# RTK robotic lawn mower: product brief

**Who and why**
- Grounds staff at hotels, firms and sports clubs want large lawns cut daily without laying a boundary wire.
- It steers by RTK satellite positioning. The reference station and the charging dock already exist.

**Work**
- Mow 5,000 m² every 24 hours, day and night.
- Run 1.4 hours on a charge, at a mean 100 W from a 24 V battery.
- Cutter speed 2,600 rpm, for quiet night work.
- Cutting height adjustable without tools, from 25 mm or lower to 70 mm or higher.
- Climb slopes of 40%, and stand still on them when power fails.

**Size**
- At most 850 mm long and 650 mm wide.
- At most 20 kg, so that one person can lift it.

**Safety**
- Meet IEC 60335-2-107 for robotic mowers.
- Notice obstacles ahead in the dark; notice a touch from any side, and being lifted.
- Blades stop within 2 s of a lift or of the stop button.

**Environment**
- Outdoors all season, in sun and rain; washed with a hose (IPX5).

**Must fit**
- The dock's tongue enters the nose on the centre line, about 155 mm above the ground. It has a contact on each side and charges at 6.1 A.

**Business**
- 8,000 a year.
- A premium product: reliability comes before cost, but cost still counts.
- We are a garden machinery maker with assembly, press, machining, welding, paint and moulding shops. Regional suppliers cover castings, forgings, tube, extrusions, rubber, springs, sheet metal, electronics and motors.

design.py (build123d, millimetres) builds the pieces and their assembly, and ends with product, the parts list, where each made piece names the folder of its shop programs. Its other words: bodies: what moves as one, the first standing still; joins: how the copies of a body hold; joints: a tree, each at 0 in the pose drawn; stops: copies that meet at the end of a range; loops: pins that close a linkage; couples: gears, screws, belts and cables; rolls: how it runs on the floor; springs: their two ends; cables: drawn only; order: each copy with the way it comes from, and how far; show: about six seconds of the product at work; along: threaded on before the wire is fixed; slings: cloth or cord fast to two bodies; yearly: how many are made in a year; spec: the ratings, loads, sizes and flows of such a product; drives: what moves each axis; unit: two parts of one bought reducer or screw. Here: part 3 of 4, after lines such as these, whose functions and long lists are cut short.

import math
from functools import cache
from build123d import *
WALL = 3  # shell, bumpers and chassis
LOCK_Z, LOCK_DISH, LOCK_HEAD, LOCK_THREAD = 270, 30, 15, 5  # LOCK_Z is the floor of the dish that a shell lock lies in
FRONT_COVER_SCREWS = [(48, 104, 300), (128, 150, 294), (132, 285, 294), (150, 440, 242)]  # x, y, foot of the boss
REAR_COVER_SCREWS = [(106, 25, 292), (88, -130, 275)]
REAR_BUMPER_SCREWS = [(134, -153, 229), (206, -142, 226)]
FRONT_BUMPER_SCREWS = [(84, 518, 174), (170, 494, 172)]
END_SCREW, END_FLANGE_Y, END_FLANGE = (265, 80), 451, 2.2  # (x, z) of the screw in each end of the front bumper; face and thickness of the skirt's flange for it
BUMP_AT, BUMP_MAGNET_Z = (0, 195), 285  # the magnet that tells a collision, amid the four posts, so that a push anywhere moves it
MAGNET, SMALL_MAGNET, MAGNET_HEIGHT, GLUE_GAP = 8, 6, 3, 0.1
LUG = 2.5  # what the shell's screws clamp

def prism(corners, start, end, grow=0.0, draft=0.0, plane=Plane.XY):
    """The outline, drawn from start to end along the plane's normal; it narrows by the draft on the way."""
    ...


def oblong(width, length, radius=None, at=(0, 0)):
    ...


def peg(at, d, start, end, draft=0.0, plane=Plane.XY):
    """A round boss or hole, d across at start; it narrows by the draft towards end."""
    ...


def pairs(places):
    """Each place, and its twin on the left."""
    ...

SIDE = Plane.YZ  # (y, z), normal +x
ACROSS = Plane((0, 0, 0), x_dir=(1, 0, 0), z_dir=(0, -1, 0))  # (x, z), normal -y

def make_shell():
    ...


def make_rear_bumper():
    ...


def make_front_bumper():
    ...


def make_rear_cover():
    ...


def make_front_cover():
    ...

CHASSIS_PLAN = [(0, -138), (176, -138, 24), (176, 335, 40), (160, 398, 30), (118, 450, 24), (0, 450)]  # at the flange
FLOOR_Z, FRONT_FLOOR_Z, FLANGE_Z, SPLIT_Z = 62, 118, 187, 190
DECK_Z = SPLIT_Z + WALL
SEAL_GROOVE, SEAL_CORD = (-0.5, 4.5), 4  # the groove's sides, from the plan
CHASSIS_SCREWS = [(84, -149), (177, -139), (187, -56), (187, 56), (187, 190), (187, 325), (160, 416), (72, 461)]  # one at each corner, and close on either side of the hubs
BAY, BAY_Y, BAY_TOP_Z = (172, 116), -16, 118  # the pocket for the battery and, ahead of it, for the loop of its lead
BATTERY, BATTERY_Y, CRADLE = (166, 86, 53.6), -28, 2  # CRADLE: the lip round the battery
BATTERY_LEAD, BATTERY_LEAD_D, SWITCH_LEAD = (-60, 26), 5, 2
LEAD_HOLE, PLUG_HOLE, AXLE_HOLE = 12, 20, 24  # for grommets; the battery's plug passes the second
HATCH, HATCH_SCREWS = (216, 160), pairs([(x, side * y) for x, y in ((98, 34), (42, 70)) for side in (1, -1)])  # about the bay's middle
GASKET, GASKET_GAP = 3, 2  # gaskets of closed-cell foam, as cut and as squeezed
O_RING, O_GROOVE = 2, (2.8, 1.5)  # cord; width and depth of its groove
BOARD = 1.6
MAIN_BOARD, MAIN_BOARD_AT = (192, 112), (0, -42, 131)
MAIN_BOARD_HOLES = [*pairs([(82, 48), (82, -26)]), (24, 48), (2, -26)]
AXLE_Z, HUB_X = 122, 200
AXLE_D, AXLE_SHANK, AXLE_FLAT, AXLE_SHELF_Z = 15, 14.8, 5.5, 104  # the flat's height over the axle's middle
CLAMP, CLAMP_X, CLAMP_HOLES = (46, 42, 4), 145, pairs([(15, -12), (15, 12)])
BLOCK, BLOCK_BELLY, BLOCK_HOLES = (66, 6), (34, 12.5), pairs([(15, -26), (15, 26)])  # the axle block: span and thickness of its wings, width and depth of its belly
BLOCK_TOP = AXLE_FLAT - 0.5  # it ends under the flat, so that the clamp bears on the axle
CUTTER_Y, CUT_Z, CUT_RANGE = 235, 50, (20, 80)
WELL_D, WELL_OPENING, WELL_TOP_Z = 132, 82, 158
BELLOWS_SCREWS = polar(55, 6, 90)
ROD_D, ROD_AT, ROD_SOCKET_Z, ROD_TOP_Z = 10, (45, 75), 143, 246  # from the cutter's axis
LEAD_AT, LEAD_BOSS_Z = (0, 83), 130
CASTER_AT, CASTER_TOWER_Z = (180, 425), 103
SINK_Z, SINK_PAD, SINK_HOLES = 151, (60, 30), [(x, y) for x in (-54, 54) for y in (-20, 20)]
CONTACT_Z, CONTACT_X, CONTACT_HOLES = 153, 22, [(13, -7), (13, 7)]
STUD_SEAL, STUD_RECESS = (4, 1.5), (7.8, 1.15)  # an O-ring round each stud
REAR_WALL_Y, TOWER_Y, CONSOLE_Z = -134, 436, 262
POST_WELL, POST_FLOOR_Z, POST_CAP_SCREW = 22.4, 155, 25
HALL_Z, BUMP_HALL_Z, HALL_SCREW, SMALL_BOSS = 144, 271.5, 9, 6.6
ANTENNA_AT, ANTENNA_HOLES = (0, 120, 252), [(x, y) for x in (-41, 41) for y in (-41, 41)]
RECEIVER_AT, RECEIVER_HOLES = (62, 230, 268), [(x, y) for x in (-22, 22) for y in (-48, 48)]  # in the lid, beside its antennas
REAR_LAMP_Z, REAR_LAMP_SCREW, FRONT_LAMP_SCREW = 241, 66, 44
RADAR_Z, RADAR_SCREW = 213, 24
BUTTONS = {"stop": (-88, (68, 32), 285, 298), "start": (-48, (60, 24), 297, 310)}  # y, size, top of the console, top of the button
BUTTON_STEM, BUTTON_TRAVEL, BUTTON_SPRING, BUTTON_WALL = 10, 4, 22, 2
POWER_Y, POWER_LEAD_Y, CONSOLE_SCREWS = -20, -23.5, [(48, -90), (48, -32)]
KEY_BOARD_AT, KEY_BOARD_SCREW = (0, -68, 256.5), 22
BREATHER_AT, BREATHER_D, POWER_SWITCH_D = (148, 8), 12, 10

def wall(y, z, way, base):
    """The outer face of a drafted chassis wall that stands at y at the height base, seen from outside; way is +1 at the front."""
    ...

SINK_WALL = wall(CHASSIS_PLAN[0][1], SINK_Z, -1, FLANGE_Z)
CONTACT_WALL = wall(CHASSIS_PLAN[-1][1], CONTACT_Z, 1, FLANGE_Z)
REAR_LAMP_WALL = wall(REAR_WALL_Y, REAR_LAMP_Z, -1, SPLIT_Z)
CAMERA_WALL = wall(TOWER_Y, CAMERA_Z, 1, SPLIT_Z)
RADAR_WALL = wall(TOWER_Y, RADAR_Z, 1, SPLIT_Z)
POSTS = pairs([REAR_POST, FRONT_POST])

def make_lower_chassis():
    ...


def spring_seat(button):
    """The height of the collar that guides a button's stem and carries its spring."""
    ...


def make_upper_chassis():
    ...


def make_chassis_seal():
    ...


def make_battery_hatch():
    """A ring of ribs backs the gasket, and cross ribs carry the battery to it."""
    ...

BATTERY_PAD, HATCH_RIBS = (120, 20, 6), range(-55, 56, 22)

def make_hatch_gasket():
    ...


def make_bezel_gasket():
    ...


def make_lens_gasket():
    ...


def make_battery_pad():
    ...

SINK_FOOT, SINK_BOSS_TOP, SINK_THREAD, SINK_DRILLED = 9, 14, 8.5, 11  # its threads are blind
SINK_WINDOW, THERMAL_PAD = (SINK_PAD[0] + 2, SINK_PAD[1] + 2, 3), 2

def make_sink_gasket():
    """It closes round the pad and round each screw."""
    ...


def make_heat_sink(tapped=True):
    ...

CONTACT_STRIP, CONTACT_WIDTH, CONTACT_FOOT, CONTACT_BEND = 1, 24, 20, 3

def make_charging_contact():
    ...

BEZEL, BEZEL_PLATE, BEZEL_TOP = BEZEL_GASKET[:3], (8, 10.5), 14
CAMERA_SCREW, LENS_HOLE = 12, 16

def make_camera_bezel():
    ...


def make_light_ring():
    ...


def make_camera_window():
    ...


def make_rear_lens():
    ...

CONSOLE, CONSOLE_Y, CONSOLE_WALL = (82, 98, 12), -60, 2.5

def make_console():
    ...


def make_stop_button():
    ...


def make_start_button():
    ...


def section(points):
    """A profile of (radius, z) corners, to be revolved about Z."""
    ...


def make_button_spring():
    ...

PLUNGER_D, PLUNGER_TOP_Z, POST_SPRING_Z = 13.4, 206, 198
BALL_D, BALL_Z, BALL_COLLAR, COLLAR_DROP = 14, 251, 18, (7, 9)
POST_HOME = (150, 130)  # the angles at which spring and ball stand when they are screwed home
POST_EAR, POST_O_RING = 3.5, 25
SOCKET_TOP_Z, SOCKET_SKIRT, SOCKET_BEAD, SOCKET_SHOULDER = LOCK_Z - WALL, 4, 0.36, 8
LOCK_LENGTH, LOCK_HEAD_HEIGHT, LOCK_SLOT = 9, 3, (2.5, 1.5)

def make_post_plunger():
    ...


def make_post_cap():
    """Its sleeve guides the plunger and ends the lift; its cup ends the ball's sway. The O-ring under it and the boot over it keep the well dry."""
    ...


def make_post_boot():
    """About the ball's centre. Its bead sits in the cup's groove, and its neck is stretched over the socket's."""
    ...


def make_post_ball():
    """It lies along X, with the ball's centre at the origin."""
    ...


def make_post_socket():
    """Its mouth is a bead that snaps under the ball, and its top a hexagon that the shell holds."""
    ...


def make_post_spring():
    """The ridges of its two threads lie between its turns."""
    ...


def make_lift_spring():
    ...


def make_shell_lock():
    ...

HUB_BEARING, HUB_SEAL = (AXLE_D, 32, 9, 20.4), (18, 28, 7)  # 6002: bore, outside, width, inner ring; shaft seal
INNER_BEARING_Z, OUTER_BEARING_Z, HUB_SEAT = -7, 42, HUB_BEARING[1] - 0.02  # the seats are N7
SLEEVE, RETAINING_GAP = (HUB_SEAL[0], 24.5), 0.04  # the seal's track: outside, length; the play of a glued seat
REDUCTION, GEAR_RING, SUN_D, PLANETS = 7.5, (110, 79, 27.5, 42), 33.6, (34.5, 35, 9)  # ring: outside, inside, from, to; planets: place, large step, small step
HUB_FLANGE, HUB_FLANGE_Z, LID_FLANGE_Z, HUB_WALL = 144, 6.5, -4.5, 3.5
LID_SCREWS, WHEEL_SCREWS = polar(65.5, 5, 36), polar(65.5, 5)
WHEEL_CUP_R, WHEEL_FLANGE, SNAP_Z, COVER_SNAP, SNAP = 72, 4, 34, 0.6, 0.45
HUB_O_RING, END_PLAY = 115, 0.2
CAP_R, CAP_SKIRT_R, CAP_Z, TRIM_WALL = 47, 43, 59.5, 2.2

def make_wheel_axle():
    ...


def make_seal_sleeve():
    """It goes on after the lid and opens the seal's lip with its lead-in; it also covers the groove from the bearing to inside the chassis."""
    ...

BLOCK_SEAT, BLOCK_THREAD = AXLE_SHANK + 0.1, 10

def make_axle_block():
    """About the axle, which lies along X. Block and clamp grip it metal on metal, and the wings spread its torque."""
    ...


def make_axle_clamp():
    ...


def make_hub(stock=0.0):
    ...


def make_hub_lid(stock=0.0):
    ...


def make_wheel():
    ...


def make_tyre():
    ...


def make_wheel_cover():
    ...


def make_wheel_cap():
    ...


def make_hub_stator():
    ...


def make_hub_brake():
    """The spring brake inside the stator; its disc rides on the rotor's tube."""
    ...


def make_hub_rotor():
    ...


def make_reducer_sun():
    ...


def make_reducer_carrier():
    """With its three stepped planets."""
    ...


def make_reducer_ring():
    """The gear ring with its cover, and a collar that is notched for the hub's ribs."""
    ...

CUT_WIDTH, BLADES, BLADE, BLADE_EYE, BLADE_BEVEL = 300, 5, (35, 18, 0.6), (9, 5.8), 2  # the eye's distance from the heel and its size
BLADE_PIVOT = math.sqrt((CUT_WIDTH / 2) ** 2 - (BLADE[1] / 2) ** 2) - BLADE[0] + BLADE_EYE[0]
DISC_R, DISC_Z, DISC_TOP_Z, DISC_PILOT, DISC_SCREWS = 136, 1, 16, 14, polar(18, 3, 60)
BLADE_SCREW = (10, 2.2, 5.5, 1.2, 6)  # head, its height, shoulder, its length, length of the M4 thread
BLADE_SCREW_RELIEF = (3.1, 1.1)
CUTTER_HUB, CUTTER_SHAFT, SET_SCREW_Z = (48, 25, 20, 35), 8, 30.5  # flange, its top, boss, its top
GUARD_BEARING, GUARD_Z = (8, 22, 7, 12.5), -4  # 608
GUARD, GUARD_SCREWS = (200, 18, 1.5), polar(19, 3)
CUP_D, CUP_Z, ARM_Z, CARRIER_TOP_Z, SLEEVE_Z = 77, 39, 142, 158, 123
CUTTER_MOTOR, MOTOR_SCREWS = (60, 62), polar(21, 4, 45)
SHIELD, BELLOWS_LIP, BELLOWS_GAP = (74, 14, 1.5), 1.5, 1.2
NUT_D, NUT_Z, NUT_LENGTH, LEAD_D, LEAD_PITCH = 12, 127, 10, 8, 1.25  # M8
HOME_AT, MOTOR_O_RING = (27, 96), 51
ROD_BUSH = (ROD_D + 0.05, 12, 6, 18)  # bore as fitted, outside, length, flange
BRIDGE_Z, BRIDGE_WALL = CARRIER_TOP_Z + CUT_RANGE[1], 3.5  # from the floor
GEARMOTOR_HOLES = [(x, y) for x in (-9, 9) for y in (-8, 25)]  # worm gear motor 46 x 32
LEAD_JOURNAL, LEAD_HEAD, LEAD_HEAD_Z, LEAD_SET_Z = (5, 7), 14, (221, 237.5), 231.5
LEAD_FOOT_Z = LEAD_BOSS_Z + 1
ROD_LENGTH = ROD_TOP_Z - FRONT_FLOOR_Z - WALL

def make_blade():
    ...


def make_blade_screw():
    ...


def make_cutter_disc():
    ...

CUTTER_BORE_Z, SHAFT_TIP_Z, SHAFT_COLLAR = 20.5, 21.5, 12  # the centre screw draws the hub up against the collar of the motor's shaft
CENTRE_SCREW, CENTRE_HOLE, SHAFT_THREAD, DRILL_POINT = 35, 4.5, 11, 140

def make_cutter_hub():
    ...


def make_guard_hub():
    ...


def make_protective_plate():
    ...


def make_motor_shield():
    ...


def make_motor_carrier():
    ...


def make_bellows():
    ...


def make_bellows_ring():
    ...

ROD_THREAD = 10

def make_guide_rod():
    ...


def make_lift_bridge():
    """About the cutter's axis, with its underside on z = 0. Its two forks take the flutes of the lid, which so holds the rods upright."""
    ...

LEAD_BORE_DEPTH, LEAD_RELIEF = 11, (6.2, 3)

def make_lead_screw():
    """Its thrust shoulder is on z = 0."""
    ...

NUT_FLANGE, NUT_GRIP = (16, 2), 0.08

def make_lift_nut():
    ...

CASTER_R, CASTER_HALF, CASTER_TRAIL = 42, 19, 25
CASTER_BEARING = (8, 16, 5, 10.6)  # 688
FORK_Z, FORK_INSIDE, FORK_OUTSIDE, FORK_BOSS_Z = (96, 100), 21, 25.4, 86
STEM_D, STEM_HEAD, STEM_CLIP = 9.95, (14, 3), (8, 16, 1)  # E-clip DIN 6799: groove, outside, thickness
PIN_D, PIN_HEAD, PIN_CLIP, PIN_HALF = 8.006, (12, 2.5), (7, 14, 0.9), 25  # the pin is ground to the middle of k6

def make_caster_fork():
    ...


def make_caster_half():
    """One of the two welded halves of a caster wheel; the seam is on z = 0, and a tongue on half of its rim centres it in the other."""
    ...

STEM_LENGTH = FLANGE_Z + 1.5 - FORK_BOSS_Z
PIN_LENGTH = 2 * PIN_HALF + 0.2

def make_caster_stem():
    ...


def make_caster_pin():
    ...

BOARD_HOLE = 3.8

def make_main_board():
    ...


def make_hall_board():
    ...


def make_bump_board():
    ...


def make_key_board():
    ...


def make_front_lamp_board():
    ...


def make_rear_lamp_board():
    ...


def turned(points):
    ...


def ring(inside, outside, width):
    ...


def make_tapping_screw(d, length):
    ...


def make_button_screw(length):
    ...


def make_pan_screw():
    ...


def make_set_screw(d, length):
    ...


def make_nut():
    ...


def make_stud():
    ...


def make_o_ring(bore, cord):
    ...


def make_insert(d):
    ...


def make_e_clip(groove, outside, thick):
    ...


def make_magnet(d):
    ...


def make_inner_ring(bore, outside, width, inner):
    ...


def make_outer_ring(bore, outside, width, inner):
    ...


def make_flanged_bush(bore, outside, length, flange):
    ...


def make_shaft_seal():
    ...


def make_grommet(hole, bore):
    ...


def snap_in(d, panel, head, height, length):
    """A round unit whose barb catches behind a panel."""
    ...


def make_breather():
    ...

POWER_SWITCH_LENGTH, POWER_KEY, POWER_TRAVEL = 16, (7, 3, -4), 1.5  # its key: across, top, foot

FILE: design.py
def make_power_switch():
    with BuildPart() as switch:
        add(snap_in(POWER_SWITCH_D, CONSOLE_WALL, 12, 1.5, POWER_SWITCH_LENGTH))
        add(peg((0, 0), POWER_KEY[0] + 0.1, POWER_KEY[1], POWER_KEY[2] - POWER_TRAVEL), mode=Mode.SUBTRACT)
    return switch.part


def make_power_key():
    d, top, foot = POWER_KEY
    return turned([(0, foot), (d / 2, foot), (d / 2, top - 0.5), (d / 2 - 0.5, top), (0, top)])


def make_ring_terminal():
    with BuildPart() as terminal:
        with BuildSketch():
            Circle(4.25)
            Rectangle(8, 3.4, align=(Align.MIN, Align.CENTER))
            Circle(2.15, mode=Mode.SUBTRACT)
        extrude(amount=0.8)
        add(peg((0, 2), 4.9, 7.8, 18.3, plane=SIDE))
    return terminal.part


BATTERY_NOSE, BATTERY_SOCKET_Z = (30, 18, 16), 42  # its keyed socket looks to the right from a nose on the front face


def make_battery():
    (width, length, height), (wide, reach, high) = BATTERY, BATTERY_NOSE
    with BuildPart() as pack:
        Box(width, length, height, align=(Align.CENTER, Align.CENTER, Align.MIN))
        fillet(pack.edges(), 5)
        add(prism(oblong(wide, 2 * reach, 2, (0, length / 2)), BATTERY_SOCKET_Z - high / 2, BATTERY_SOCKET_Z + high / 2))
    return pack.part


def unit(plate, thick, case, height, holes, d):
    """An electronic unit: a plate with fixing holes, and a case or shield on it."""
    with BuildPart() as part:
        with BuildSketch():
            RectangleRounded(*plate, 3)
        extrude(amount=thick)
        add(prism(case, thick, height))
        add([peg(p, d, 0, thick) for p in holes], mode=Mode.SUBTRACT)
    return part.part


COMPUTER, RECEIVER, ANTENNA, RADAR, CAMERA = (2, 22), (BOARD, 10), (BOARD, 18), (7, 11), (8, 14)  # plate, height over all


def make_vision_computer():
    return unit((120, 52), COMPUTER[0], oblong(94, 50, 2), COMPUTER[1], SINK_HOLES, 4.5)


def make_receiver():
    return unit((54, 106), RECEIVER[0], oblong(46, 84, 2), RECEIVER[1], RECEIVER_HOLES, BOARD_HOLE)


def make_gnss_antenna():
    return unit((96, 96), ANTENNA[0], oblong(64, 64, 30), ANTENNA[1], ANTENNA_HOLES, BOARD_HOLE)

def make_radar():
    return unit((58, 30), RADAR[0], oblong(36, 26, 2), RADAR[1], pairs([(RADAR_SCREW, 0)]), 3)


def make_camera():
    with BuildPart() as camera:
        add(unit((32, 28), CAMERA[0], oblong(16, 24, 1), CAMERA[1], pairs([(CAMERA_SCREW, 0)]), 3))
        add(peg((0, 0), 14, 0, 0.5 - BEZEL_PLATE[1]))  # M12 lens in its holder
    return camera.part


def pad(width, length, thick):
    with BuildPart() as part:
        with BuildSketch():
            RectangleRounded(width, length, 3)
        extrude(amount=thick)
    return part.part


def make_thermal_pad():
    return pad(SINK_PAD[0] + 1.6, SINK_PAD[1] + 1.6, THERMAL_PAD)


def make_radio_antenna():
    return pad(18, 80, 1)


MOTOR_Z, SHAFT_FLAT, TAPPED = CUP_Z + WALL, 0.5, 8


def make_cutter_motor():
    d, length = CUTTER_MOTOR
    with BuildPart() as motor:
        revolve(section([(0, 20), (CUTTER_SHAFT / 2 + 0.05, 20), (CUTTER_SHAFT / 2 + 0.05, -2), (10, -2), (10, 0), (d / 2, 0), (d / 2, 9), (d / 2 - 1, 9), (d / 2 - 1, length - 12), (d / 2, length - 12), (d / 2, length - 2), (d / 2 - 2, length), (0, length)]), Axis.Z)
        add([peg(p, 4, 0, TAPPED) for p in MOTOR_SCREWS], mode=Mode.SUBTRACT)
    return motor.part


def motor_shaft(d, inside, out, flat):
    """It points down from the mounting face, with its flat towards +x."""
    with BuildPart() as shaft:
        revolve(section([(0, -out), (d / 2 - 0.4, -out), (d / 2, 0.4 - out), (d / 2, inside), (0, inside)]), Axis.Z)
        add(prism(oblong(2, d, at=(d / 2 - SHAFT_FLAT + 1, 0)), -out, flat - out), mode=Mode.SUBTRACT)
    return shaft.part


def make_cutter_motor_shaft():
    out, collar = MOTOR_Z - SHAFT_TIP_Z, CUTTER_HUB[3] - MOTOR_Z
    with BuildPart() as shaft:
        add([motor_shaft(CUTTER_SHAFT, 19.9, out, out + collar - 1), peg((0, 0), SHAFT_COLLAR, collar, -2.5)])
        add(peg((0, 0), 4, -out, SHAFT_THREAD - out), mode=Mode.SUBTRACT)
    return shaft.part


GEARBOX, GEARBOX_END, GEARMOTOR = (32, 46, 25), 14.5, (24.4, 39)  # the motor's length includes its pulse counter


def make_lift_motor():
    width, length, height = GEARBOX
    with BuildPart() as motor:
        add(prism(oblong(width, length, 3, (0, length / 2 - GEARBOX_END)), 0, height))
        add([peg((0, height / 2), GEARMOTOR[0], GEARBOX_END - length, GEARBOX_END - length - GEARMOTOR[1], plane=ACROSS), peg((0, 0), 10, 0, -0.8)])
        add([peg((0, 0), 6.1, -1, height - 2), *(peg(p, 3, 0, 5) for p in GEARMOTOR_HOLES)], mode=Mode.SUBTRACT)
    return motor.part


def make_lift_motor_shaft():
    return motor_shaft(6, GEARBOX[2] - 2.1, 14, 11)


# ---------------------------------------------------------------- Where the pieces stand
OVER = Rot(180, 0, 0)  # turns a screw to point up
HALF_TURN = Rot(0, 0, 180)
HUBS = [turn * Pos(HUB_X, 0, AXLE_Z) * Rot(0, 90, 0) for turn in (Rot(), HALF_TURN)]  # right, left
CUTTER = Pos(0, CUTTER_Y, CUT_Z)
UNDER_CUTTER = Pos(0, CUTTER_Y, 0)
BLADE_PLACES = [CUTTER * Rot(0, 0, k * 360 / BLADES) * Pos(BLADE_PIVOT, 0, 0) for k in range(BLADES)]
CASTERS = [Pos(*p) for p in pairs([CASTER_AT])]
CASTER_WHEELS = [caster * Pos(0, -CASTER_TRAIL, CASTER_R) * Rot(0, 90, 0) for caster in CASTERS]
CASTER_HALVES = [wheel * turn for wheel in CASTER_WHEELS for turn in (Rot(), OVER)]
CASTER_BEARINGS = [half * Pos(0, 0, CASTER_HALF - CASTER_BEARING[2]) for half in CASTER_HALVES]
HUB_BEARINGS = [hub * Pos(0, 0, z) for hub in HUBS for z in (INNER_BEARING_Z, OUTER_BEARING_Z)]
POST_PLACES = [Pos(x, y, 0) * Rot(0, 0, 180 * (x < 0)) for x, y in POSTS]
CONTACTS = [CONTACT_WALL.location * turn * Pos(CONTACT_X, 0, 0) for turn in (Rot(), HALF_TURN)]
CONTACT_STUDS = [contact * Pos(*p) for contact in CONTACTS for p in CONTACT_HOLES]
HATCH_Z = FLOOR_Z - GASKET_GAP
BUTTON_PLACES = [Pos(0, y, roof - CONSOLE_WALL) for y, _, roof, _ in BUTTONS.values()]
HALL_PLACES = [*(post * Pos(0, 0, HALL_Z - BOARD) for post in POST_PLACES), UNDER_CUTTER * Pos(*HOME_AT, BRIDGE_Z + BRIDGE_WALL + 9) * HALF_TURN, Pos(*BUMP_AT, BUMP_HALL_Z - BOARD)]
KEY_BOARD_PLACE = Pos(*KEY_BOARD_AT) * Pos(0, 0, -BOARD)
RECEIVER_PLACE = Pos(*RECEIVER_AT) * OVER
POWER_PLACE = Pos(0, POWER_Y, BUTTONS["stop"][2])
BLOCK_PLACES = [Pos(x, 0, AXLE_Z) for x in (CLAMP_X, -CLAMP_X)]
LIFT_MOTOR = UNDER_CUTTER * Pos(*LEAD_AT, BRIDGE_Z + BRIDGE_WALL)
LEAD_SCREW = UNDER_CUTTER * Pos(*LEAD_AT) * Rot(0, 0, 90)
RADIO_ANTENNAS = [Pos(122, 150, 0), Pos(122, 250, 0), Pos(-122, 200, 0)]  # 4G, LoRa, Wi-Fi and Bluetooth
AXLE_WALL = wall(CHASSIS_PLAN[1][0], AXLE_Z, 1, FLANGE_Z)
WASHER, NUT, SEALING_WASHER = 0.8, 3.2, 1.5
LUG_Z = -WALL - WASHER - NUT  # a ring lug lies between two nuts, so that no plastic is in its clamp


def on(base, places, z=0.0, turn=Rot()):
    """A location for each place (x, y) in the base's frame."""
    return [base * Pos(*p[:2], z + sum(p[2:])) * turn for p in places]


def inside(face):
    """The inner side of a chassis wall, looking in."""
    return face.location * Pos(0, 0, -WALL) * OVER


WORLD = Location()

if __name__ == "__main__":
    short_screw, long_screw, big_screw = make_tapping_screw(3.5, 9.5), make_tapping_screw(3.5, 13), make_tapping_screw(4.2, 16)
    m4x8, m4x10, m4x12, m3x8 = make_button_screw(8), make_button_screw(10), make_button_screw(12), make_pan_screw()
    axle, sleeve, block, clamp, hub, lid = make_wheel_axle(), make_seal_sleeve(), make_axle_block(), make_axle_clamp(), make_hub(), make_hub_lid()
    stator, brake, rotor = make_hub_stator(), make_hub_brake(), make_hub_rotor()
    sun, planet_carrier, gear_ring = make_reducer_sun(), make_reducer_carrier(), make_reducer_ring()
    wheel, tyre, wheel_cover, wheel_cap = make_wheel(), make_tyre(), make_wheel_cover(), make_wheel_cap()
    hub_inner, hub_outer, shaft_seal = make_inner_ring(*HUB_BEARING), make_outer_ring(*HUB_BEARING), make_shaft_seal()
    axle_grommet, lead_grommet = make_grommet(AXLE_HOLE, SLEEVE[0] - 1), make_grommet(LEAD_HOLE, SWITCH_LEAD)
    blade, blade_screw, blade_insert, rod = make_blade(), make_blade_screw(), make_insert(4), make_guide_rod()
    fork, caster_half, stem, pin, caster_bush = make_caster_fork(), make_caster_half(), make_caster_stem(), make_caster_pin(), make_flanged_bush(10, 12, 10, 18)
    caster_inner, caster_outer, stem_clip, pin_clip = make_inner_ring(*CASTER_BEARING), make_outer_ring(*CASTER_BEARING), make_e_clip(*STEM_CLIP), make_e_clip(*PIN_CLIP)
    plunger, post_cap, ball, socket, lock = make_post_plunger(), make_post_cap(), make_post_ball(), make_post_socket(), make_shell_lock()
    post_spring, lift_spring, button_spring, lock_insert = make_post_spring(), make_lift_spring(), make_button_spring(), make_insert(LOCK_THREAD)
    post_seal, post_boot = make_o_ring(POST_O_RING, O_RING), make_post_boot()
    magnet, small_magnet, hall_board, radio_antenna = make_magnet(MAGNET), make_magnet(SMALL_MAGNET), make_hall_board(), make_radio_antenna()
    contact, terminal, washer, nut = make_charging_contact(), make_ring_terminal(), ring(4.3, 9, WASHER), make_nut()
    contact_stud, stud_seal, lid_seal, rod_bush = make_stud(), make_o_ring(*STUD_SEAL), make_o_ring(HUB_O_RING, O_RING), make_flanged_bush(*ROD_BUSH)
    rod_washer, radar_washer = ring(4, 9, SEALING_WASHER), ring(3, 7, SEALING_WASHER)
    assembly = Compound(children=[
        WORLD * make_lower_chassis(),  # Lower chassis-1
        WORLD * make_upper_chassis(),  # Upper chassis-1
        Pos(0, 0, FLANGE_Z + SEAL_CORD / 2) * make_chassis_seal(),  # Chassis seal-1
        *[p * big_screw for p in on(WORLD, pairs(CHASSIS_SCREWS), DECK_Z)],  # Chassis screw
        Pos(*BREATHER_AT, DECK_Z) * make_breather(),  # Breather-1
        Pos(0, BATTERY_Y, HATCH_Z) * make_battery(),  # Battery-1
        Pos(0, BATTERY_Y, BAY_TOP_Z - BATTERY_PAD[2]) * make_battery_pad(),  # Battery pad-1
        Pos(*BATTERY_LEAD, BAY_TOP_Z + WALL) * make_grommet(PLUG_HOLE, BATTERY_LEAD_D),  # Battery grommet-1
        Pos(0, BAY_Y, HATCH_Z) * make_battery_hatch(),  # Battery hatch-1
        Pos(0, BAY_Y, HATCH_Z) * make_hatch_gasket(),  # Hatch gasket-1
        *[p * big_screw for p in on(Pos(0, BAY_Y), HATCH_SCREWS, HATCH_Z - WALL, OVER)],  # Hatch screw
        Pos(0, POWER_LEAD_Y, CONSOLE_Z) * lead_grommet,  # Lead grommet-1
        Pos(*MAIN_BOARD_AT) * make_main_board(),  # Main board-1
        *[p * short_screw for p in on(Pos(*MAIN_BOARD_AT), MAIN_BOARD_HOLES, BOARD)],  # Main board screw
        RECEIVER_PLACE * make_receiver(),  # RTK receiver-1
        *[p * short_screw for p in on(RECEIVER_PLACE, RECEIVER_HOLES, BOARD)],  # Receiver screw
        SINK_WALL.location * make_heat_sink(),  # Heat sink-1
        SINK_WALL.location * make_sink_gasket(),  # Sink gasket-1
        SINK_WALL.location * Pos(0, 0, -WALL) * make_thermal_pad(),  # Thermal pad-1
        inside(SINK_WALL) * make_vision_computer(),  # Vision computer-1
        *[p * m4x12 for p in on(inside(SINK_WALL), SINK_HOLES, COMPUTER[0])],  # Sink screw
        *[p * contact for p in CONTACTS],  # Charging contact
        *[p * Pos(0, 0, CONTACT_STRIP) * OVER * contact_stud for p in CONTACT_STUDS],  # Contact stud
        *[p * Pos(0, 0, -STUD_RECESS[1] / 2) * stud_seal for p in CONTACT_STUDS],  # Stud seal
        *[p * Pos(0, 0, -WALL) * OVER * washer for p in CONTACT_STUDS],  # Contact washer
        *[p * Pos(0, 0, -WALL - WASHER) * OVER * nut for p in CONTACT_STUDS],  # Contact nut
        *[p * Pos(0, 0, LUG_Z) * OVER * terminal for p in CONTACT_STUDS[::2]],  # Ring terminal
        *[p * Pos(0, 0, LUG_Z - WASHER) * OVER * nut for p in CONTACT_STUDS[::2]],  # Terminal nut
        *[p * axle for p in HUBS],  # Wheel axle
        *[Rot(0, 0, turn) * AXLE_WALL.location * axle_grommet for turn in (-90, 90)],  # Axle grommet
        *[p * block for p in BLOCK_PLACES],  # Axle block
        *[p * big_screw for base in BLOCK_PLACES for p in on(base, BLOCK_HOLES, BLOCK_TOP)],  # Block screw
        *[p * Pos(0, 0, AXLE_FLAT) * clamp for p in BLOCK_PLACES],  # Axle clamp
        *[p * m4x12 for base in BLOCK_PLACES for p in on(base, CLAMP_HOLES, AXLE_FLAT + CLAMP[2])],  # Clamp screw, thread lock
        *[p * Pos(0, 0, INNER_BEARING_Z - SLEEVE[1]) * sleeve for p in HUBS],  # Seal sleeve
        *[p * stator for p in HUBS],  # Hub motor stator
        *[p * brake for p in HUBS],  # Hub motor brake
        *[p * rotor for p in HUBS],  # Hub motor rotor
        *[p * sun for p in HUBS],  # Reducer sun
        *[p * planet_carrier for p in HUBS],  # Reducer carrier
        *[p * gear_ring for p in HUBS],  # Reducer ring
        *[p * hub for p in HUBS],  # Hub
        *[p * lid for p in HUBS],  # Hub lid
        *[p * Pos(0, 0, -O_GROOVE[1] / 2) * lid_seal for p in HUBS],  # Lid seal
        *[p * hub_inner for p in HUB_BEARINGS],  # Hub bearing inner ring
        *[p * hub_outer for p in HUB_BEARINGS],  # Hub bearing outer ring
        *[p * Pos(0, 0, INNER_BEARING_Z - HUB_SEAL[2] - 2) * shaft_seal for p in HUBS],  # Hub seal
        *[p * m4x10 for base in HUBS for p in on(base, LID_SCREWS, LID_FLANGE_Z, OVER)],  # Lid screw, thread lock
        *[p * wheel for p in HUBS],  # Wheel
        *[p * tyre for p in HUBS],  # Tyre
        *[p * m4x10 for base in HUBS for p in on(base, WHEEL_SCREWS, HUB_FLANGE_Z + WHEEL_FLANGE)],  # Wheel screw, thread lock
        *[p * wheel_cover for p in HUBS],  # Wheel cover
        *[p * Pos(0, 0, CAP_Z) * wheel_cap for p in HUBS],  # Wheel cap
        *[p * rod for p in on(UNDER_CUTTER, pairs([ROD_AT]), ROD_TOP_Z - ROD_LENGTH)],  # Guide rod
        *[p * rod_washer for p in on(UNDER_CUTTER, pairs([ROD_AT]), FRONT_FLOOR_Z, OVER)],  # Rod sealing washer
        *[p * m4x10 for p in on(UNDER_CUTTER, pairs([ROD_AT]), FRONT_FLOOR_Z - SEALING_WASHER, OVER)],  # Rod screw
        *[p * m4x10 for p in on(UNDER_CUTTER, pairs([ROD_AT]), ROD_TOP_Z + WALL)],  # Bridge screw
        UNDER_CUTTER * Pos(0, 0, BRIDGE_Z) * make_lift_bridge(),  # Lift bridge-1
        LIFT_MOTOR * make_lift_motor(),  # Lift motor-1
        LIFT_MOTOR * Rot(0, 0, 90) * make_lift_motor_shaft(),  # Lift motor shaft-1
        *[p * m3x8 for p in on(LIFT_MOTOR, GEARMOTOR_HOLES, -BRIDGE_WALL, OVER)],  # Lift motor screw
        UNDER_CUTTER * Pos(*LEAD_AT, LEAD_BOSS_Z) * make_flanged_bush(5, 7, 5, 11),  # Lead screw bush-1
        LEAD_SCREW * Pos(0, 0, LEAD_FOOT_Z) * make_lead_screw(),  # Lead screw-1
        LEAD_SCREW * Pos(0, 0, LEAD_SET_Z) * Rot(0, 90, 0) * Pos(0, 0, 7 - SHAFT_FLAT) * make_set_screw(3, 4),  # Lead set screw, thread lock-1
        CUTTER * Pos(*LEAD_AT, NUT_Z) * make_lift_nut(),  # Lift nut-1
        CUTTER * make_motor_carrier(),  # Motor carrier-1
        *[CUTTER * p * rod_bush for p in (Pos(*ROD_AT, CARRIER_TOP_Z - 1), Pos(*ROD_AT, SLEEVE_Z + 1) * OVER)],  # Rod bush
        CUTTER * Pos(0, 0, MOTOR_Z - O_GROOVE[1] / 2) * make_o_ring(MOTOR_O_RING, O_RING),  # Motor seal-1
        CUTTER * Pos(*HOME_AT, CARRIER_TOP_Z - 5) * small_magnet,  # Home magnet-1
        CUTTER * Pos(0, 0, MOTOR_Z) * make_cutter_motor(),  # Cutter motor-1
        CUTTER * Pos(0, 0, MOTOR_Z) * make_cutter_motor_shaft(),  # Cutter motor shaft-1
        CUTTER * make_bellows(),  # Bellows-1
        UNDER_CUTTER * Pos(0, 0, WELL_TOP_Z - BELLOWS_GAP) * make_bellows_ring(),  # Bellows ring-1
        *[p * long_screw for p in on(UNDER_CUTTER, BELLOWS_SCREWS, WELL_TOP_Z - BELLOWS_GAP - LUG, OVER)],  # Bellows screw
        CUTTER * Pos(0, 0, CUP_Z - BELLOWS_GAP - SHIELD[2]) * make_motor_shield(),  # Motor shield-1
        *[p * m4x12 for p in on(CUTTER, MOTOR_SCREWS, CUP_Z - BELLOWS_GAP - SHIELD[2], OVER)],  # Cutter motor screw, thread lock
        CUTTER * make_cutter_hub(),  # Cutter hub-1
        CUTTER * Pos(0, 0, SET_SCREW_Z) * Rot(0, 90, 0) * Pos(0, 0, CUTTER_SHAFT / 2 + 6 - SHAFT_FLAT) * make_set_screw(4, 6),  # Cutter set screw, thread lock-1
        CUTTER * make_cutter_disc(),  # Cutter disc-1
        *[p * m4x8 for p in on(CUTTER, DISC_SCREWS, DISC_TOP_Z, OVER)],  # Disc screw, thread lock
        *[p * Pos(0, 0, DISC_Z) * OVER * blade_insert for p in BLADE_PLACES],  # Blade insert
        *[p * blade for p in BLADE_PLACES],  # Blade
        *[p * Pos(0, 0, DISC_Z - BLADE_SCREW[3]) * blade_screw for p in BLADE_PLACES],  # Blade screw, thread lock
        CUTTER * Pos(0, 0, GUARD_Z) * make_inner_ring(*GUARD_BEARING),  # Guard bearing inner ring-1
        CUTTER * Pos(0, 0, GUARD_Z) * make_outer_ring(*GUARD_BEARING),  # Guard bearing outer ring-1
        CUTTER * Pos(0, 0, GUARD_Z) * make_guard_hub(),  # Guard hub-1
        CUTTER * Pos(0, 0, GUARD_Z - GUARD[2]) * make_protective_plate(),  # Protective plate-1
        *[p * short_screw for p in on(CUTTER, GUARD_SCREWS, GUARD_Z - GUARD[2], OVER)],  # Plate screw
        CUTTER * Pos(0, 0, GUARD_Z - 1) * ring(4.3, 12, 1),  # Guard washer-1
        CUTTER * Pos(0, 0, GUARD_Z - 1) * OVER * make_button_screw(CENTRE_SCREW),  # Guard screw, thread lock-1
        *[p * end * caster_bush for p in CASTERS for end in (Pos(0, 0, FLANGE_Z), Pos(0, 0, CASTER_TOWER_Z) * OVER)],  # Caster bush
        *[p * fork for p in CASTERS],  # Caster fork
        *[p * Pos(0, 0, FORK_BOSS_Z) * stem for p in CASTERS],  # Caster stem
        *[p * Pos(0, 0, FORK_BOSS_Z + STEM_LENGTH) * Rot(0, 0, -90) * stem_clip for p in CASTERS],  # Stem clip
        *[p * caster_half for p in CASTER_HALVES],  # Caster wheel half
        *[p * caster_inner for p in CASTER_BEARINGS],  # Caster bearing inner ring
        *[p * caster_outer for p in CASTER_BEARINGS],  # Caster bearing outer ring
        *[p * Pos(0, 0, -PIN_HALF) * pin for p in CASTER_WHEELS],  # Caster pin
        *[p * Pos(0, 0, PIN_LENGTH - PIN_HALF) * OVER * Pos(0, 0, -PIN_CLIP[2]) * HALF_TURN * pin_clip for p in CASTER_WHEELS],  # Pin clip
        Pos(*ANTENNA_AT) * Pos(0, 0, -BOARD) * make_gnss_antenna(),  # GNSS antenna-1
        *[p * short_screw for p in on(Pos(*ANTENNA_AT), ANTENNA_HOLES, -BOARD, OVER)],  # Antenna screw
        *[p * Pos(0, 0, CONSOLE_Z - WALL - 1) * radio_antenna for p in RADIO_ANTENNAS],  # Radio antenna
        inside(RADAR_WALL) * make_radar(),  # Radar-1
        *[p * radar_washer for p in on(RADAR_WALL.location, pairs([(RADAR_SCREW, 0)]))],  # Radar sealing washer
        *[p * m3x8 for p in on(RADAR_WALL.location, pairs([(RADAR_SCREW, 0)]), SEALING_WASHER)],  # Radar screw
        CAMERA_WALL.location * make_front_lamp_board(),  # Front lamp board-1
        CAMERA_WALL.location * OVER * make_camera(),  # Camera-1
        *[p * m3x8 for p in on(CAMERA_WALL.location, pairs([(CAMERA_SCREW, 0)]), BOARD)],  # Camera screw
        CAMERA_WALL.location * make_bezel_gasket(),  # Bezel gasket-1
        CAMERA_WALL.location * make_camera_bezel(),  # Camera bezel-1
        CAMERA_WALL.location * Pos(0, 0, BEZEL_PLATE[1]) * make_light_ring(),  # Light ring-1
        CAMERA_WALL.location * Pos(0, 0, BEZEL_PLATE[1]) * make_camera_window(),  # Camera window-1
        *[p * long_screw for p in on(inside(CAMERA_WALL), pairs([(FRONT_LAMP_SCREW, 0)]))],  # Bezel screw
        REAR_LAMP_WALL.location * make_rear_lamp_board(),  # Rear lamp board-1
        REAR_LAMP_WALL.location * make_lens_gasket(),  # Lens gasket-1
        REAR_LAMP_WALL.location * make_rear_lens(),  # Rear lens-1
        *[p * long_screw for p in on(inside(REAR_LAMP_WALL), pairs([(REAR_LAMP_SCREW, 0)]))],  # Lens screw
        KEY_BOARD_PLACE * make_key_board(),  # Key board-1
        *[p * short_screw for p in on(KEY_BOARD_PLACE, pairs([(KEY_BOARD_SCREW, 0)]), 0, OVER)],  # Key board screw
        Pos(0, 0, CONSOLE_Z) * make_console(),  # Console-1
        *[p * short_screw for p in on(WORLD, pairs(CONSOLE_SCREWS), CONSOLE_Z + LUG)],  # Console screw
        BUTTON_PLACES[0] * make_stop_button(),  # Stop button-1
        BUTTON_PLACES[1] * make_start_button(),  # Start button-1
        *[Pos(0, y, spring_seat(name)) * button_spring for name, (y, *_) in BUTTONS.items()],  # Button spring
        *[Pos(0, y, CONSOLE_Z + BUTTON_TRAVEL) * small_magnet for y, *_ in BUTTONS.values()],  # Button magnet
        POWER_PLACE * make_power_switch(),  # Power switch-1
        POWER_PLACE * make_power_key(),  # Power switch key-1
        *[p * hall_board for p in HALL_PLACES[:5]],  # Hall board
        HALL_PLACES[5] * make_bump_board(),  # Bump board-1
        *[p * short_screw for base in HALL_PLACES[:4] + HALL_PLACES[5:] for p in on(base, [(0, -HALL_SCREW), (0, HALL_SCREW)], 0, OVER)],  # Hall board screw
        *[p * short_screw for p in on(HALL_PLACES[4], [(0, -HALL_SCREW), (0, HALL_SCREW)], BOARD)],  # Home board screw
        *[p * Pos(0, 0, POST_FLOOR_Z) * plunger for p in POST_PLACES],  # Post plunger
        *[p * Pos(0, 0, POST_FLOOR_Z) * magnet for p in POST_PLACES],  # Post magnet
        *[p * Pos(0, 0, POST_FLOOR_Z + WALL) * lift_spring for p in POST_PLACES],  # Lift spring
        *[p * Pos(0, 0, DECK_Z) * post_cap for p in POST_PLACES],  # Post cap
        *[p * Pos(0, 0, DECK_Z + O_GROOVE[1] / 2) * post_seal for p in POST_PLACES],  # Post seal
        *[p * long_screw for base in POST_PLACES for p in on(base, [(0, -POST_CAP_SCREW), (0, POST_CAP_SCREW)], DECK_Z + POST_EAR)],  # Post cap screw
        *[p * Pos(0, 0, POST_SPRING_Z) * Rot(0, 0, POST_HOME[0]) * post_spring for p in POST_PLACES],  # Post spring
        *[p * Pos(0, 0, BALL_Z) * Rot(0, 0, POST_HOME[1]) * Rot(0, -90, 0) * ball for p in POST_PLACES],  # Post ball
        *[p * Pos(0, 0, BALL_Z) * socket for p in POST_PLACES],  # Post socket
        *[p * Pos(0, 0, BALL_Z) * post_boot for p in POST_PLACES],  # Post boot
        *[p * Pos(0, 0, SOCKET_TOP_Z) * lock_insert for p in POST_PLACES],  # Lock insert
        *[p * Pos(0, 0, LOCK_Z) * lock for p in POST_PLACES],  # Shell lock
        WORLD * make_shell(),  # Shell-1
        Pos(*BUMP_AT, BUMP_MAGNET_Z) * magnet,  # Bump magnet-1
        WORLD * make_front_cover(),  # Front cover-1
        WORLD * make_rear_cover(),  # Rear cover-1
        WORLD * make_front_bumper(),  # Front bumper-1
        WORLD * make_rear_bumper(),  # Rear bumper-1
        *[p * short_screw for p in on(WORLD, pairs(FRONT_COVER_SCREWS + REAR_COVER_SCREWS), -LUG, OVER)],  # Cover screw
        *[p * long_screw for p in on(WORLD, pairs(FRONT_BUMPER_SCREWS + REAR_BUMPER_SCREWS), -LUG, OVER) + on(ACROSS.location, pairs([END_SCREW]), END_FLANGE - END_FLANGE_Y)],  # Bumper screw
    ])


# ---------------------------------------------------------------- The product
GREY, SLATE, DARK, BLACK, RED = "#5d6267 plastic", "#464a4f plastic", "#2c2f32 plastic", "#1b1c1e plastic", "#d8171f plastic"
STAINLESS = "stainless steel 304"


def made(name, material, finish, **more):
    return {name: {"folder": name.split(",")[0].lower().replace(" ", "_"), "material": material, "finish": finish, **more}}


def bought(article, *names, **more):
    return {name: {"bought": article, **more} for name in names}


def sealed_bearing(name, number, *grams):
    return {f"{name} bearing {side} ring": {"bought": f"BEARING {number}-2RS", "material": "bearing steel 100Cr6", "finish": "steel", "grams": g} for side, g in zip(("inner", "outer"), grams)}


def tapped(d, pitch, places, start, end):
    return [{"male": False, "d": d, "pitch": pitch, "from": [*p, start], "to": [*p, end]} for p in places]


def cross_thread(d, pitch, z, start, end):
    return {"male": False, "d": d, "pitch": pitch, "from": [start, 0, z], "to": [end, 0, z]}


def stud(d, pitch, start, end):
    return {"male": True, "d": d, "pitch": pitch, "from": [0, 0, start], "to": [0, 0, end]}


LEAD_THREAD = LEAD_HEAD_Z[0] - LEAD_FOOT_Z - LEAD_RELIEF[1]
WHEEL_MOTOR = "outer-rotor brushless motor 88 x 28 on ball bearings, 24 V 2.5 A, 350 rpm, 0.8 N m, with Hall sensors as encoder and a spring-applied brake of 0.8 N m, 6 W"
WHEEL_REDUCER = f"planetary reducer {REDUCTION}:1 for hub motors, 110 x 18, with stepped planets, 6 N m"
CUTTER_DRIVE = "brushless motor 60 x 62, wound for 18 V, 90 W, 2600 rpm, 0.3 N m, with Hall sensors as encoder, shaft 8 with collar, flat and tapped end"
POWER_SWITCH = "sealed latching push switch 10 mm, snap-in, 30 V 0.1 A, IP67"
PIECES = {
    **made("Shell", "ASA", GREY), **made("Front bumper", "ASA", GREY), **made("Rear bumper", "ASA", GREY),
    **made("Front cover", "ASA", RED), **made("Rear cover", "ASA", RED),
    **made("Shell lock", STAINLESS, "blackened steel", threads=[stud(LOCK_THREAD, 0.8, -LOCK_LENGTH, -0.8)]),
    **made("Lower chassis", "ASA", DARK), **made("Upper chassis", "ASA", DARK), **made("Battery hatch", "ASA", DARK),
    **made("Hatch gasket", "foam", "black foam"), **made("Sink gasket", "foam", "black foam"),  # all foam is closed-cell EPDM
    **made("Bezel gasket", "foam", "black foam"), **made("Lens gasket", "foam", "black foam"), **made("Battery pad", "foam", "black foam"),
    **made("Heat sink", "aluminium A380", "black paint", threads=tapped(4, 0.7, SINK_HOLES, 0, SINK_THREAD)),
    **made("Charging contact", "phosphor bronze", "nickel"),
    **made("Camera bezel", "ASA", BLACK), **made("Light ring", "PC", "white plastic"), **made("Camera window", "PC", "clear"), **made("Rear lens", "PC", "#7a141a plastic"),
    **made("Console", "ASA", BLACK), **made("Stop button", "ASA", RED), **made("Start button", "ASA", DARK), **made("Button spring", STAINLESS, "stainless steel"),
    **made("Post plunger", "PA6-GF30", BLACK), **made("Post cap", "acetal (POM)", BLACK), **made("Post ball", "acetal (POM)", "white plastic"), **made("Post socket", "PA6", BLACK),
    **made("Post spring", STAINLESS, "stainless steel"), **made("Lift spring", STAINLESS, "stainless steel"), **made("Post boot", "rubber EPDM", "black rubber"),

    **made("Wheel axle", "stainless steel 303", "stainless steel"), **made("Seal sleeve", "stainless steel 303", "stainless steel"), **made("Axle clamp", "mild steel S235", "zinc steel"),
    **made("Axle block", "aluminium 6063-T6", "aluminium", threads=tapped(4, 0.7, CLAMP_HOLES, BLOCK_TOP, BLOCK_TOP - BLOCK_THREAD)),
    **made("Hub", "aluminium A380", "aluminium", threads=tapped(4, 0.7, LID_SCREWS + WHEEL_SCREWS, 0, HUB_FLANGE_Z)), **made("Hub lid", "aluminium A380", "aluminium"),
    **made("Wheel", "PP", SLATE), **made("Tyre", "TPE", "black rubber"), **made("Wheel cover", "ASA", RED), **made("Wheel cap", "ASA", SLATE),
    **made("Blade", "stainless spring steel 301", "stainless steel"),
    **made("Blade screw, thread lock", "bolt steel 23MnB4", "zinc steel", threads=[stud(4, 0.7, BLADE_SCREW[3] + BLADE_SCREW_RELIEF[1], BLADE_SCREW[3] + BLADE_SCREW[4])]),
    **made("Cutter disc", "PA6-GF30", BLACK),
    **made("Cutter hub", "aluminium 6061-T6", "aluminium", threads=[*tapped(4, 0.7, DISC_SCREWS, DISC_TOP_Z + WALL, CUTTER_HUB[1]), cross_thread(4, 0.7, SET_SCREW_Z, CUTTER_SHAFT / 2, CUTTER_HUB[2] / 2)]),
    **made("Guard hub", "PA6-GF30", BLACK), **made("Protective plate", "aluminium 5052-H32", "aluminium"), **made("Motor shield", "aluminium 5052-H32", "aluminium"),
    **made("Motor carrier", "PA6-GF30", BLACK), **made("Bellows", "rubber EPDM", "black rubber"), **made("Bellows ring", "PA6-GF30", BLACK),
    **made("Guide rod", "stainless steel 303", "stainless steel", threads=[*tapped(4, 0.7, [(0, 0)], 0, ROD_THREAD), *tapped(4, 0.7, [(0, 0)], ROD_LENGTH - ROD_THREAD, ROD_LENGTH)]),
    **made("Lift bridge", "PA6-GF30", BLACK),
    **made("Lead screw", "stainless steel 303", "stainless steel", threads=[stud(LEAD_D, LEAD_PITCH, 0, LEAD_THREAD), cross_thread(3, 0.5, LEAD_SET_Z - LEAD_FOOT_Z, 3, LEAD_HEAD / 2)]),
    **made("Lift nut", "brass C360", "brass", threads=tapped(LEAD_D, LEAD_PITCH, [(0, 0)], -NUT_FLANGE[1], NUT_LENGTH)),
    **made("Caster fork", "PA6-GF30", BLACK), **made("Caster wheel half", "PP", BLACK), **made("Caster stem", STAINLESS, "stainless steel"), **made("Caster pin", STAINLESS, "stainless steel"),
    **made("Main board", "FR4", "green"), **made("Hall board", "FR4", "green"), **made("Bump board", "FR4", "green"), **made("Key board", "FR4", "green"),
    **made("Front lamp board", "FR4", "green"), **made("Rear lamp board", "FR4", "green"),

    **bought("TAPPING 4.2x16", "Chassis screw", "Hatch screw", "Block screw", finish="stainless steel"),
    **bought("TAPPING 3.5x13", "Bezel screw", "Lens screw", "Bumper screw", "Bellows screw", "Post cap screw", finish="stainless steel"),
    **bought("TAPPING 3.5x9.5", "Main board screw", "Receiver screw", "Plate screw", "Antenna screw", "Key board screw", "Console screw", "Hall board screw", "Home board screw", "Cover screw", finish="stainless steel"),
    **bought("ISO7380 M4x10", "Lid screw, thread lock", "Wheel screw, thread lock", "Rod screw", "Bridge screw", finish="stainless steel"),
    **bought(f"ISO7380 M4x{CENTRE_SCREW}", "Guard screw, thread lock", finish="stainless steel"),
    **bought("ISO7380 M4x8", "Disc screw, thread lock", finish="stainless steel"), **bought("STUD M4x14", "Contact stud", finish="stainless steel"),
    **bought("ISO7380 M4x12", "Sink screw", "Cutter motor screw, thread lock", "Clamp screw, thread lock", finish="stainless steel"),
    **bought("ISO7045 M3x8", "Lift motor screw", "Radar screw", "Camera screw", finish="stainless steel"),
    **bought("ISO4026 M3x4", "Lead set screw, thread lock"), **bought("ISO4026 M4x6", "Cutter set screw, thread lock", finish="stainless steel"),
    **bought("ISO7089 M4", "Contact washer", finish="stainless steel"), **bought("ISO4032 M4", "Contact nut", "Terminal nut", finish="stainless steel"),
    **bought("sealing washer M4, 9 x 1.5, stainless faced with EPDM", "Rod sealing washer", material=STAINLESS, finish="stainless steel", grams=0.3),
    **bought("sealing washer M3, 7 x 1.5, stainless faced with EPDM", "Radar sealing washer", material=STAINLESS, finish="stainless steel", grams=0.2),
    **bought(f"ORING {HUB_O_RING}x{O_RING}", "Lid seal"), **bought(f"ORING {MOTOR_O_RING}x{O_RING}", "Motor seal"), **bought(f"ORING {STUD_SEAL[0]}x{STUD_SEAL[1]}", "Stud seal"),
    **bought(f"ORING {POST_O_RING}x{O_RING}", "Post seal"),
    **bought("large or penny washer ISO7093 M4, 12 x 1", "Guard washer", material=STAINLESS, finish="stainless steel", grams=0.8),
    **bought("INSERT M4x6", "Blade insert"), **bought("INSERT M5x6", "Lock insert"),
    **bought("DIN6799 8", "Stem clip", finish="stainless steel"), **bought("DIN6799 7", "Pin clip", finish="stainless steel"),
    **bought("MAGNET 8x3", "Post magnet", "Bump magnet"), **bought("MAGNET 6x3", "Home magnet", "Button magnet"),
    **sealed_bearing("Hub", 6002, 9, 21), **sealed_bearing("Guard", 608, 3.5, 8.5), **sealed_bearing("Caster", 688, 1.2, 2.8),
    **bought("flanged plain bush 10 x 12 x 10, flange 18, plastic", "Caster bush", material="filled pa6 with solid lubricant", finish="dark grey plastic", grams=0.7),
    **bought("flanged plain bush 10 x 12 x 6, flange 18, plastic", "Rod bush", material="filled pa6 with solid lubricant", finish="dark grey plastic", grams=0.5),
    **bought("flanged plain bush 5 x 7 x 5, flange 11, plastic", "Lead screw bush", material="filled pa6 with solid lubricant", finish="dark grey plastic", grams=0.2),
    **bought("rotary shaft seal 18 x 28 x 7, type A, nbr", "Hub seal", material="rubber", finish="black rubber", grams=5.5),
    **bought("rubber grommet for a 24 mm hole, 24 x 17, 3 mm panel", "Axle grommet", material="rubber EPDM", finish="black rubber", grams=2.8),
    **bought("membrane grommet for a 20 mm hole and a 5 mm lead, 3 mm panel, IP67", "Battery grommet", material="rubber EPDM", finish="black rubber", grams=3),
    **bought("membrane grommet for a 12 mm hole and a 2 mm lead, 3 mm panel, IP67", "Lead grommet", material="rubber EPDM", finish="black rubber", grams=1.1),
    **bought("hollow silicone sealing cord 4 x 0.75, spliced to a ring 1790 long", "Chassis seal", material="silicone", finish="black rubber", grams=16),
    **bought("insulated ring lug for M4 and 1.5 mm2", "Ring terminal", material="copper, tinned", finish="tin", grams=0.8),
    **bought("snap-in breather vent 12 mm with PTFE membrane, IP67", "Breather", material="PA6", finish=BLACK, grams=2),
    **bought(POWER_SWITCH, "Power switch", material="PA6", finish=BLACK, grams=3), **bought(POWER_SWITCH, "Power switch key", material="PA6", finish=BLACK, grams=0.3),
    **bought("lithium-ion battery pack 24 V 7.5 Ah, 6S3P, with protection board, fuse and thermistor", "Battery", material="PC-ABS", finish=BLACK, grams=1100),
    **bought(WHEEL_MOTOR, "Hub motor stator", material="laminated silicon steel and copper", finish="copper", grams=390),
    **bought(WHEEL_MOTOR, "Hub motor brake", material="steel and copper", finish="zinc steel", grams=165),
    **bought(WHEEL_MOTOR, "Hub motor rotor", material="steel bell with neodymium magnets", finish="nickel", grams=225),
    **bought(WHEEL_REDUCER, "Reducer sun", material="hardened steel", finish="steel", grams=14),
    **bought(WHEEL_REDUCER, "Reducer carrier", material="hardened steel", finish="steel", grams=260),
    **bought(WHEEL_REDUCER, "Reducer ring", material="hardened steel", finish="steel", grams=400),
    **bought(CUTTER_DRIVE, "Cutter motor", material="aluminium, steel and copper", finish="black paint", grams=680, threads=tapped(4, 0.7, MOTOR_SCREWS, 0, TAPPED)),
    **bought(CUTTER_DRIVE, "Cutter motor shaft", material="stainless steel", finish="steel", grams=17, threads=tapped(4, 0.7, [(0, 0)], SHAFT_TIP_Z - MOTOR_Z, SHAFT_TIP_Z - MOTOR_Z + SHAFT_THREAD)),
    **bought("worm gear motor 24 V 150 rpm, 0.12 N m, 46 x 32, shaft 6 mm, with Hall encoder and suppression capacitors", "Lift motor", material="zinc alloy", finish="zinc alloy", grams=155, threads=tapped(3, 0.5, GEARMOTOR_HOLES, 0, 5)),
    **bought("worm gear motor 24 V 150 rpm, 0.12 N m, 46 x 32, shaft 6 mm, with Hall encoder and suppression capacitors", "Lift motor shaft", material="steel", finish="steel", grams=8),
    **bought("embedded vision computer module 24 V 6 W", "Vision computer", material="aluminium", finish="aluminium", grams=190),
    **bought("thermal pad 62 x 32 x 2, 3 W/mK", "Thermal pad", material="silicone", finish="blue rubber", grams=5),
    **bought("RTK GNSS receiver module with LoRa, 4G, Wi-Fi and Bluetooth, 5 V 3 W", "RTK receiver", material="FR4", finish="tin", grams=70),
    **bought("active multi-band GNSS antenna 64 on a ground plane 96 x 96", "GNSS antenna", material="ceramic", finish="white plastic", grams=130),
    **bought("self-adhesive antenna 80 x 18 with pigtail", "Radio antenna", material="FR4", finish="black plastic", grams=3),
    **bought("60 GHz radar sensor module 5 V 1 W", "Radar", material="PBT-GF30", finish=BLACK, grams=25, threads=tapped(3, 0.5, pairs([(RADAR_SCREW, 0)]), 0, RADAR[0])),
    **bought("camera module 2 MP with M12 lens, 5 V 1 W", "Camera", material="aluminium", finish="black paint", grams=22, threads=tapped(3, 0.5, pairs([(CAMERA_SCREW, 0)]), 0, CAMERA[0])),
}


def copies(name, last, first=1, step=1):
    return [f"{name}-{k}" for k in range(first, last + 1, step)]


def each(k, *names):
    return [f"{name}-{k}" for name in names]


def share(name, k, count):
    """The copies that belong to the k-th of several like groups."""
    return copies(name, k * count, (k - 1) * count + 1)


def joined(how, first, second):
    """Each copy of the first list to its like in the second, or to the only one there."""
    return [[a, b, how] for a, b in zip(first, second * len(first))]


SIDES = {1: "right", 2: "left"}
SHELL_PIECES = [*each(1, "Shell", "Front cover", "Rear cover", "Front bumper", "Rear bumper"), *copies("Cover screw", 12), *copies("Bumper screw", 10), "Bump magnet-1"]
BODIES = {
    "chassis": ["Lower chassis-1"],
    **{f"{side} wheel": [*each(k, "Hub", "Hub lid", "Lid seal", "Reducer ring", "Hub seal", "Wheel", "Tyre", "Wheel cover", "Wheel cap"), *share("Hub bearing outer ring", k, 2), *share("Lid screw, thread lock", k, 5), *share("Wheel screw, thread lock", k, 5)] for k, side in SIDES.items()},
    **{f"{side} rotor": each(k, "Hub motor rotor", "Reducer sun") for k, side in SIDES.items()},
    **{f"{side} caster": [*each(k, "Caster fork", "Caster stem", "Stem clip", "Caster pin", "Pin clip"), *share("Caster bearing inner ring", k, 2)] for k, side in SIDES.items()},
    **{f"{side} caster wheel": [*share("Caster wheel half", k, 2), *share("Caster bearing outer ring", k, 2)] for k, side in SIDES.items()},
    "carrier": [*each(1, "Motor carrier", "Lift nut", "Home magnet", "Cutter motor", "Motor seal", "Motor shield", "Bellows"), *copies("Rod bush", 2), *copies("Cutter motor screw, thread lock", 4)],
    "lead screw": each(1, "Lead screw", "Lead set screw, thread lock", "Lift motor shaft"),
    "cutter": [*each(1, "Cutter motor shaft", "Cutter hub", "Cutter set screw, thread lock", "Cutter disc", "Guard bearing inner ring", "Guard washer", "Guard screw, thread lock"), *copies("Disc screw, thread lock", 3), *copies("Blade insert", BLADES), *copies("Blade screw, thread lock", BLADES)],
    **{f"blade {k}": each(k, "Blade") for k in range(1, BLADES + 1)},
    "protective plate": [*each(1, "Guard hub", "Guard bearing outer ring", "Protective plate"), *copies("Plate screw", 3)],
    "plungers": [*copies("Post plunger", 4), *copies("Post magnet", 4), *copies("Post spring", 4)],
    **{f"post {k}": each(k, "Post ball") for k in range(1, 5)},
    "shell": [*SHELL_PIECES, *copies("Post socket", 4), *copies("Lock insert", 4), *copies("Shell lock", 4)],
    "stop button": ["Stop button-1", "Button magnet-1"],
    "start button": ["Start button-1", "Button magnet-2"],
    "power switch": ["Power switch key-1"],
}

JOINS = [
    *joined("press", [*copies("Caster bush", 4), "Lead screw bush-1"], ["Lower chassis-1"]),  # they are sold oversize for their seats
    *joined("snap", [*copies("Axle grommet", 2), "Battery grommet-1"], ["Lower chassis-1"]),
    *joined("snap", each(1, "Lead grommet", "Breather"), ["Upper chassis-1"]),
    *joined("glue", copies("Radio antenna", 3), ["Upper chassis-1"]),
    *joined("glue", each(1, "Light ring", "Camera window"), ["Camera bezel-1"]),
    ["Battery pad-1", "Lower chassis-1", "glue"], ["Power switch-1", "Console-1", "snap"],
    *joined("glue", copies("Hub motor stator", 2) + copies("Reducer carrier", 2), copies("Wheel axle", 2)),  # their keys carry the torque
    *joined("glue", copies("Reducer sun", 2), copies("Hub motor rotor", 2)),  # two flats carry the torque
    *joined("glue", copies("Reducer ring", 2), copies("Hub", 2)),  # the hub's ribs carry the torque
    *joined("glue", copies("Seal sleeve", 2), copies("Wheel axle", 2)),  # the glue also pots the lead in its groove
    *joined("press", copies("Hub bearing outer ring", 4), each(1, "Hub lid", "Hub") + each(2, "Hub lid", "Hub")),
    *joined("press", copies("Hub seal", 2), copies("Hub lid", 2)),
    *joined("overmould", copies("Tyre", 2), copies("Wheel", 2)),
    *joined("snap", copies("Wheel cover", 2), copies("Wheel", 2)),
    *joined("snap", copies("Wheel cap", 2), copies("Wheel cover", 2)),
    *joined("press", ["Lift nut-1", *copies("Rod bush", 2)], ["Motor carrier-1"]),
    ["Home magnet-1", "Motor carrier-1", "glue"], ["Bump magnet-1", "Shell-1", "glue"],
    *joined("press", copies("Contact stud", 4), ["Charging contact-1"] * 2 + ["Charging contact-2"] * 2),  # self-clinching, their knurled heads sunk into the strip
    *joined("press", copies("Blade insert", BLADES), ["Cutter disc-1"]),  # knurled, and melted in
    ["Guard bearing outer ring-1", "Guard hub-1", "press"],
    *joined("press", copies("Caster stem", 2), copies("Caster fork", 2)),
    *joined("snap", copies("Stem clip", 2) + copies("Pin clip", 2), copies("Caster stem", 2) + copies("Caster pin", 2)),
    *joined("weld", copies("Caster wheel half", 4, 2, 2), copies("Caster wheel half", 4, 1, 2)),  # by ultrasound
    *joined("press", copies("Caster bearing outer ring", 4), copies("Caster wheel half", 4)),
    *joined("press", copies("Caster bearing inner ring", 4), ["Caster pin-1"] * 2 + ["Caster pin-2"] * 2),
    *joined("glue", copies("Button magnet", 2), each(1, "Stop button", "Start button")),
    *joined("glue", copies("Post magnet", 4), copies("Post plunger", 4)),
    *joined("press", copies("Lock insert", 4), copies("Post socket", 4)),  # knurled, and melted in
    *joined("press", copies("Post spring", 4) * 2, copies("Post plunger", 4) + copies("Post ball", 4)),  # each end of the coil is screwed on to a round thread, and grips its root
    *joined("snap", copies("Post boot", 4), copies("Post cap", 4)),
    *joined("snap", copies("Post socket", 4), copies("Post ball", 4)),
]

RIGHT, LEFT, AHEAD, BACK, UP, DOWN = [1, 0, 0], [-1, 0, 0], [0, 1, 0], [0, -1, 0], [0, 0, 1], [0, 0, -1]


def spot(place, x=0.0, y=0.0, z=0.0):
    return [round(v, 2) for v in (place * Pos(x, y, z)).position]


def joint(name, kind, on, place, axis, moves=None, **more):
    return {"name": name, "type": kind, "on": on, "moves": moves or name, "at": spot(place), "axis": axis, **more}


LIFT_RANGE = [z - CUT_Z for z in CUT_RANGE]
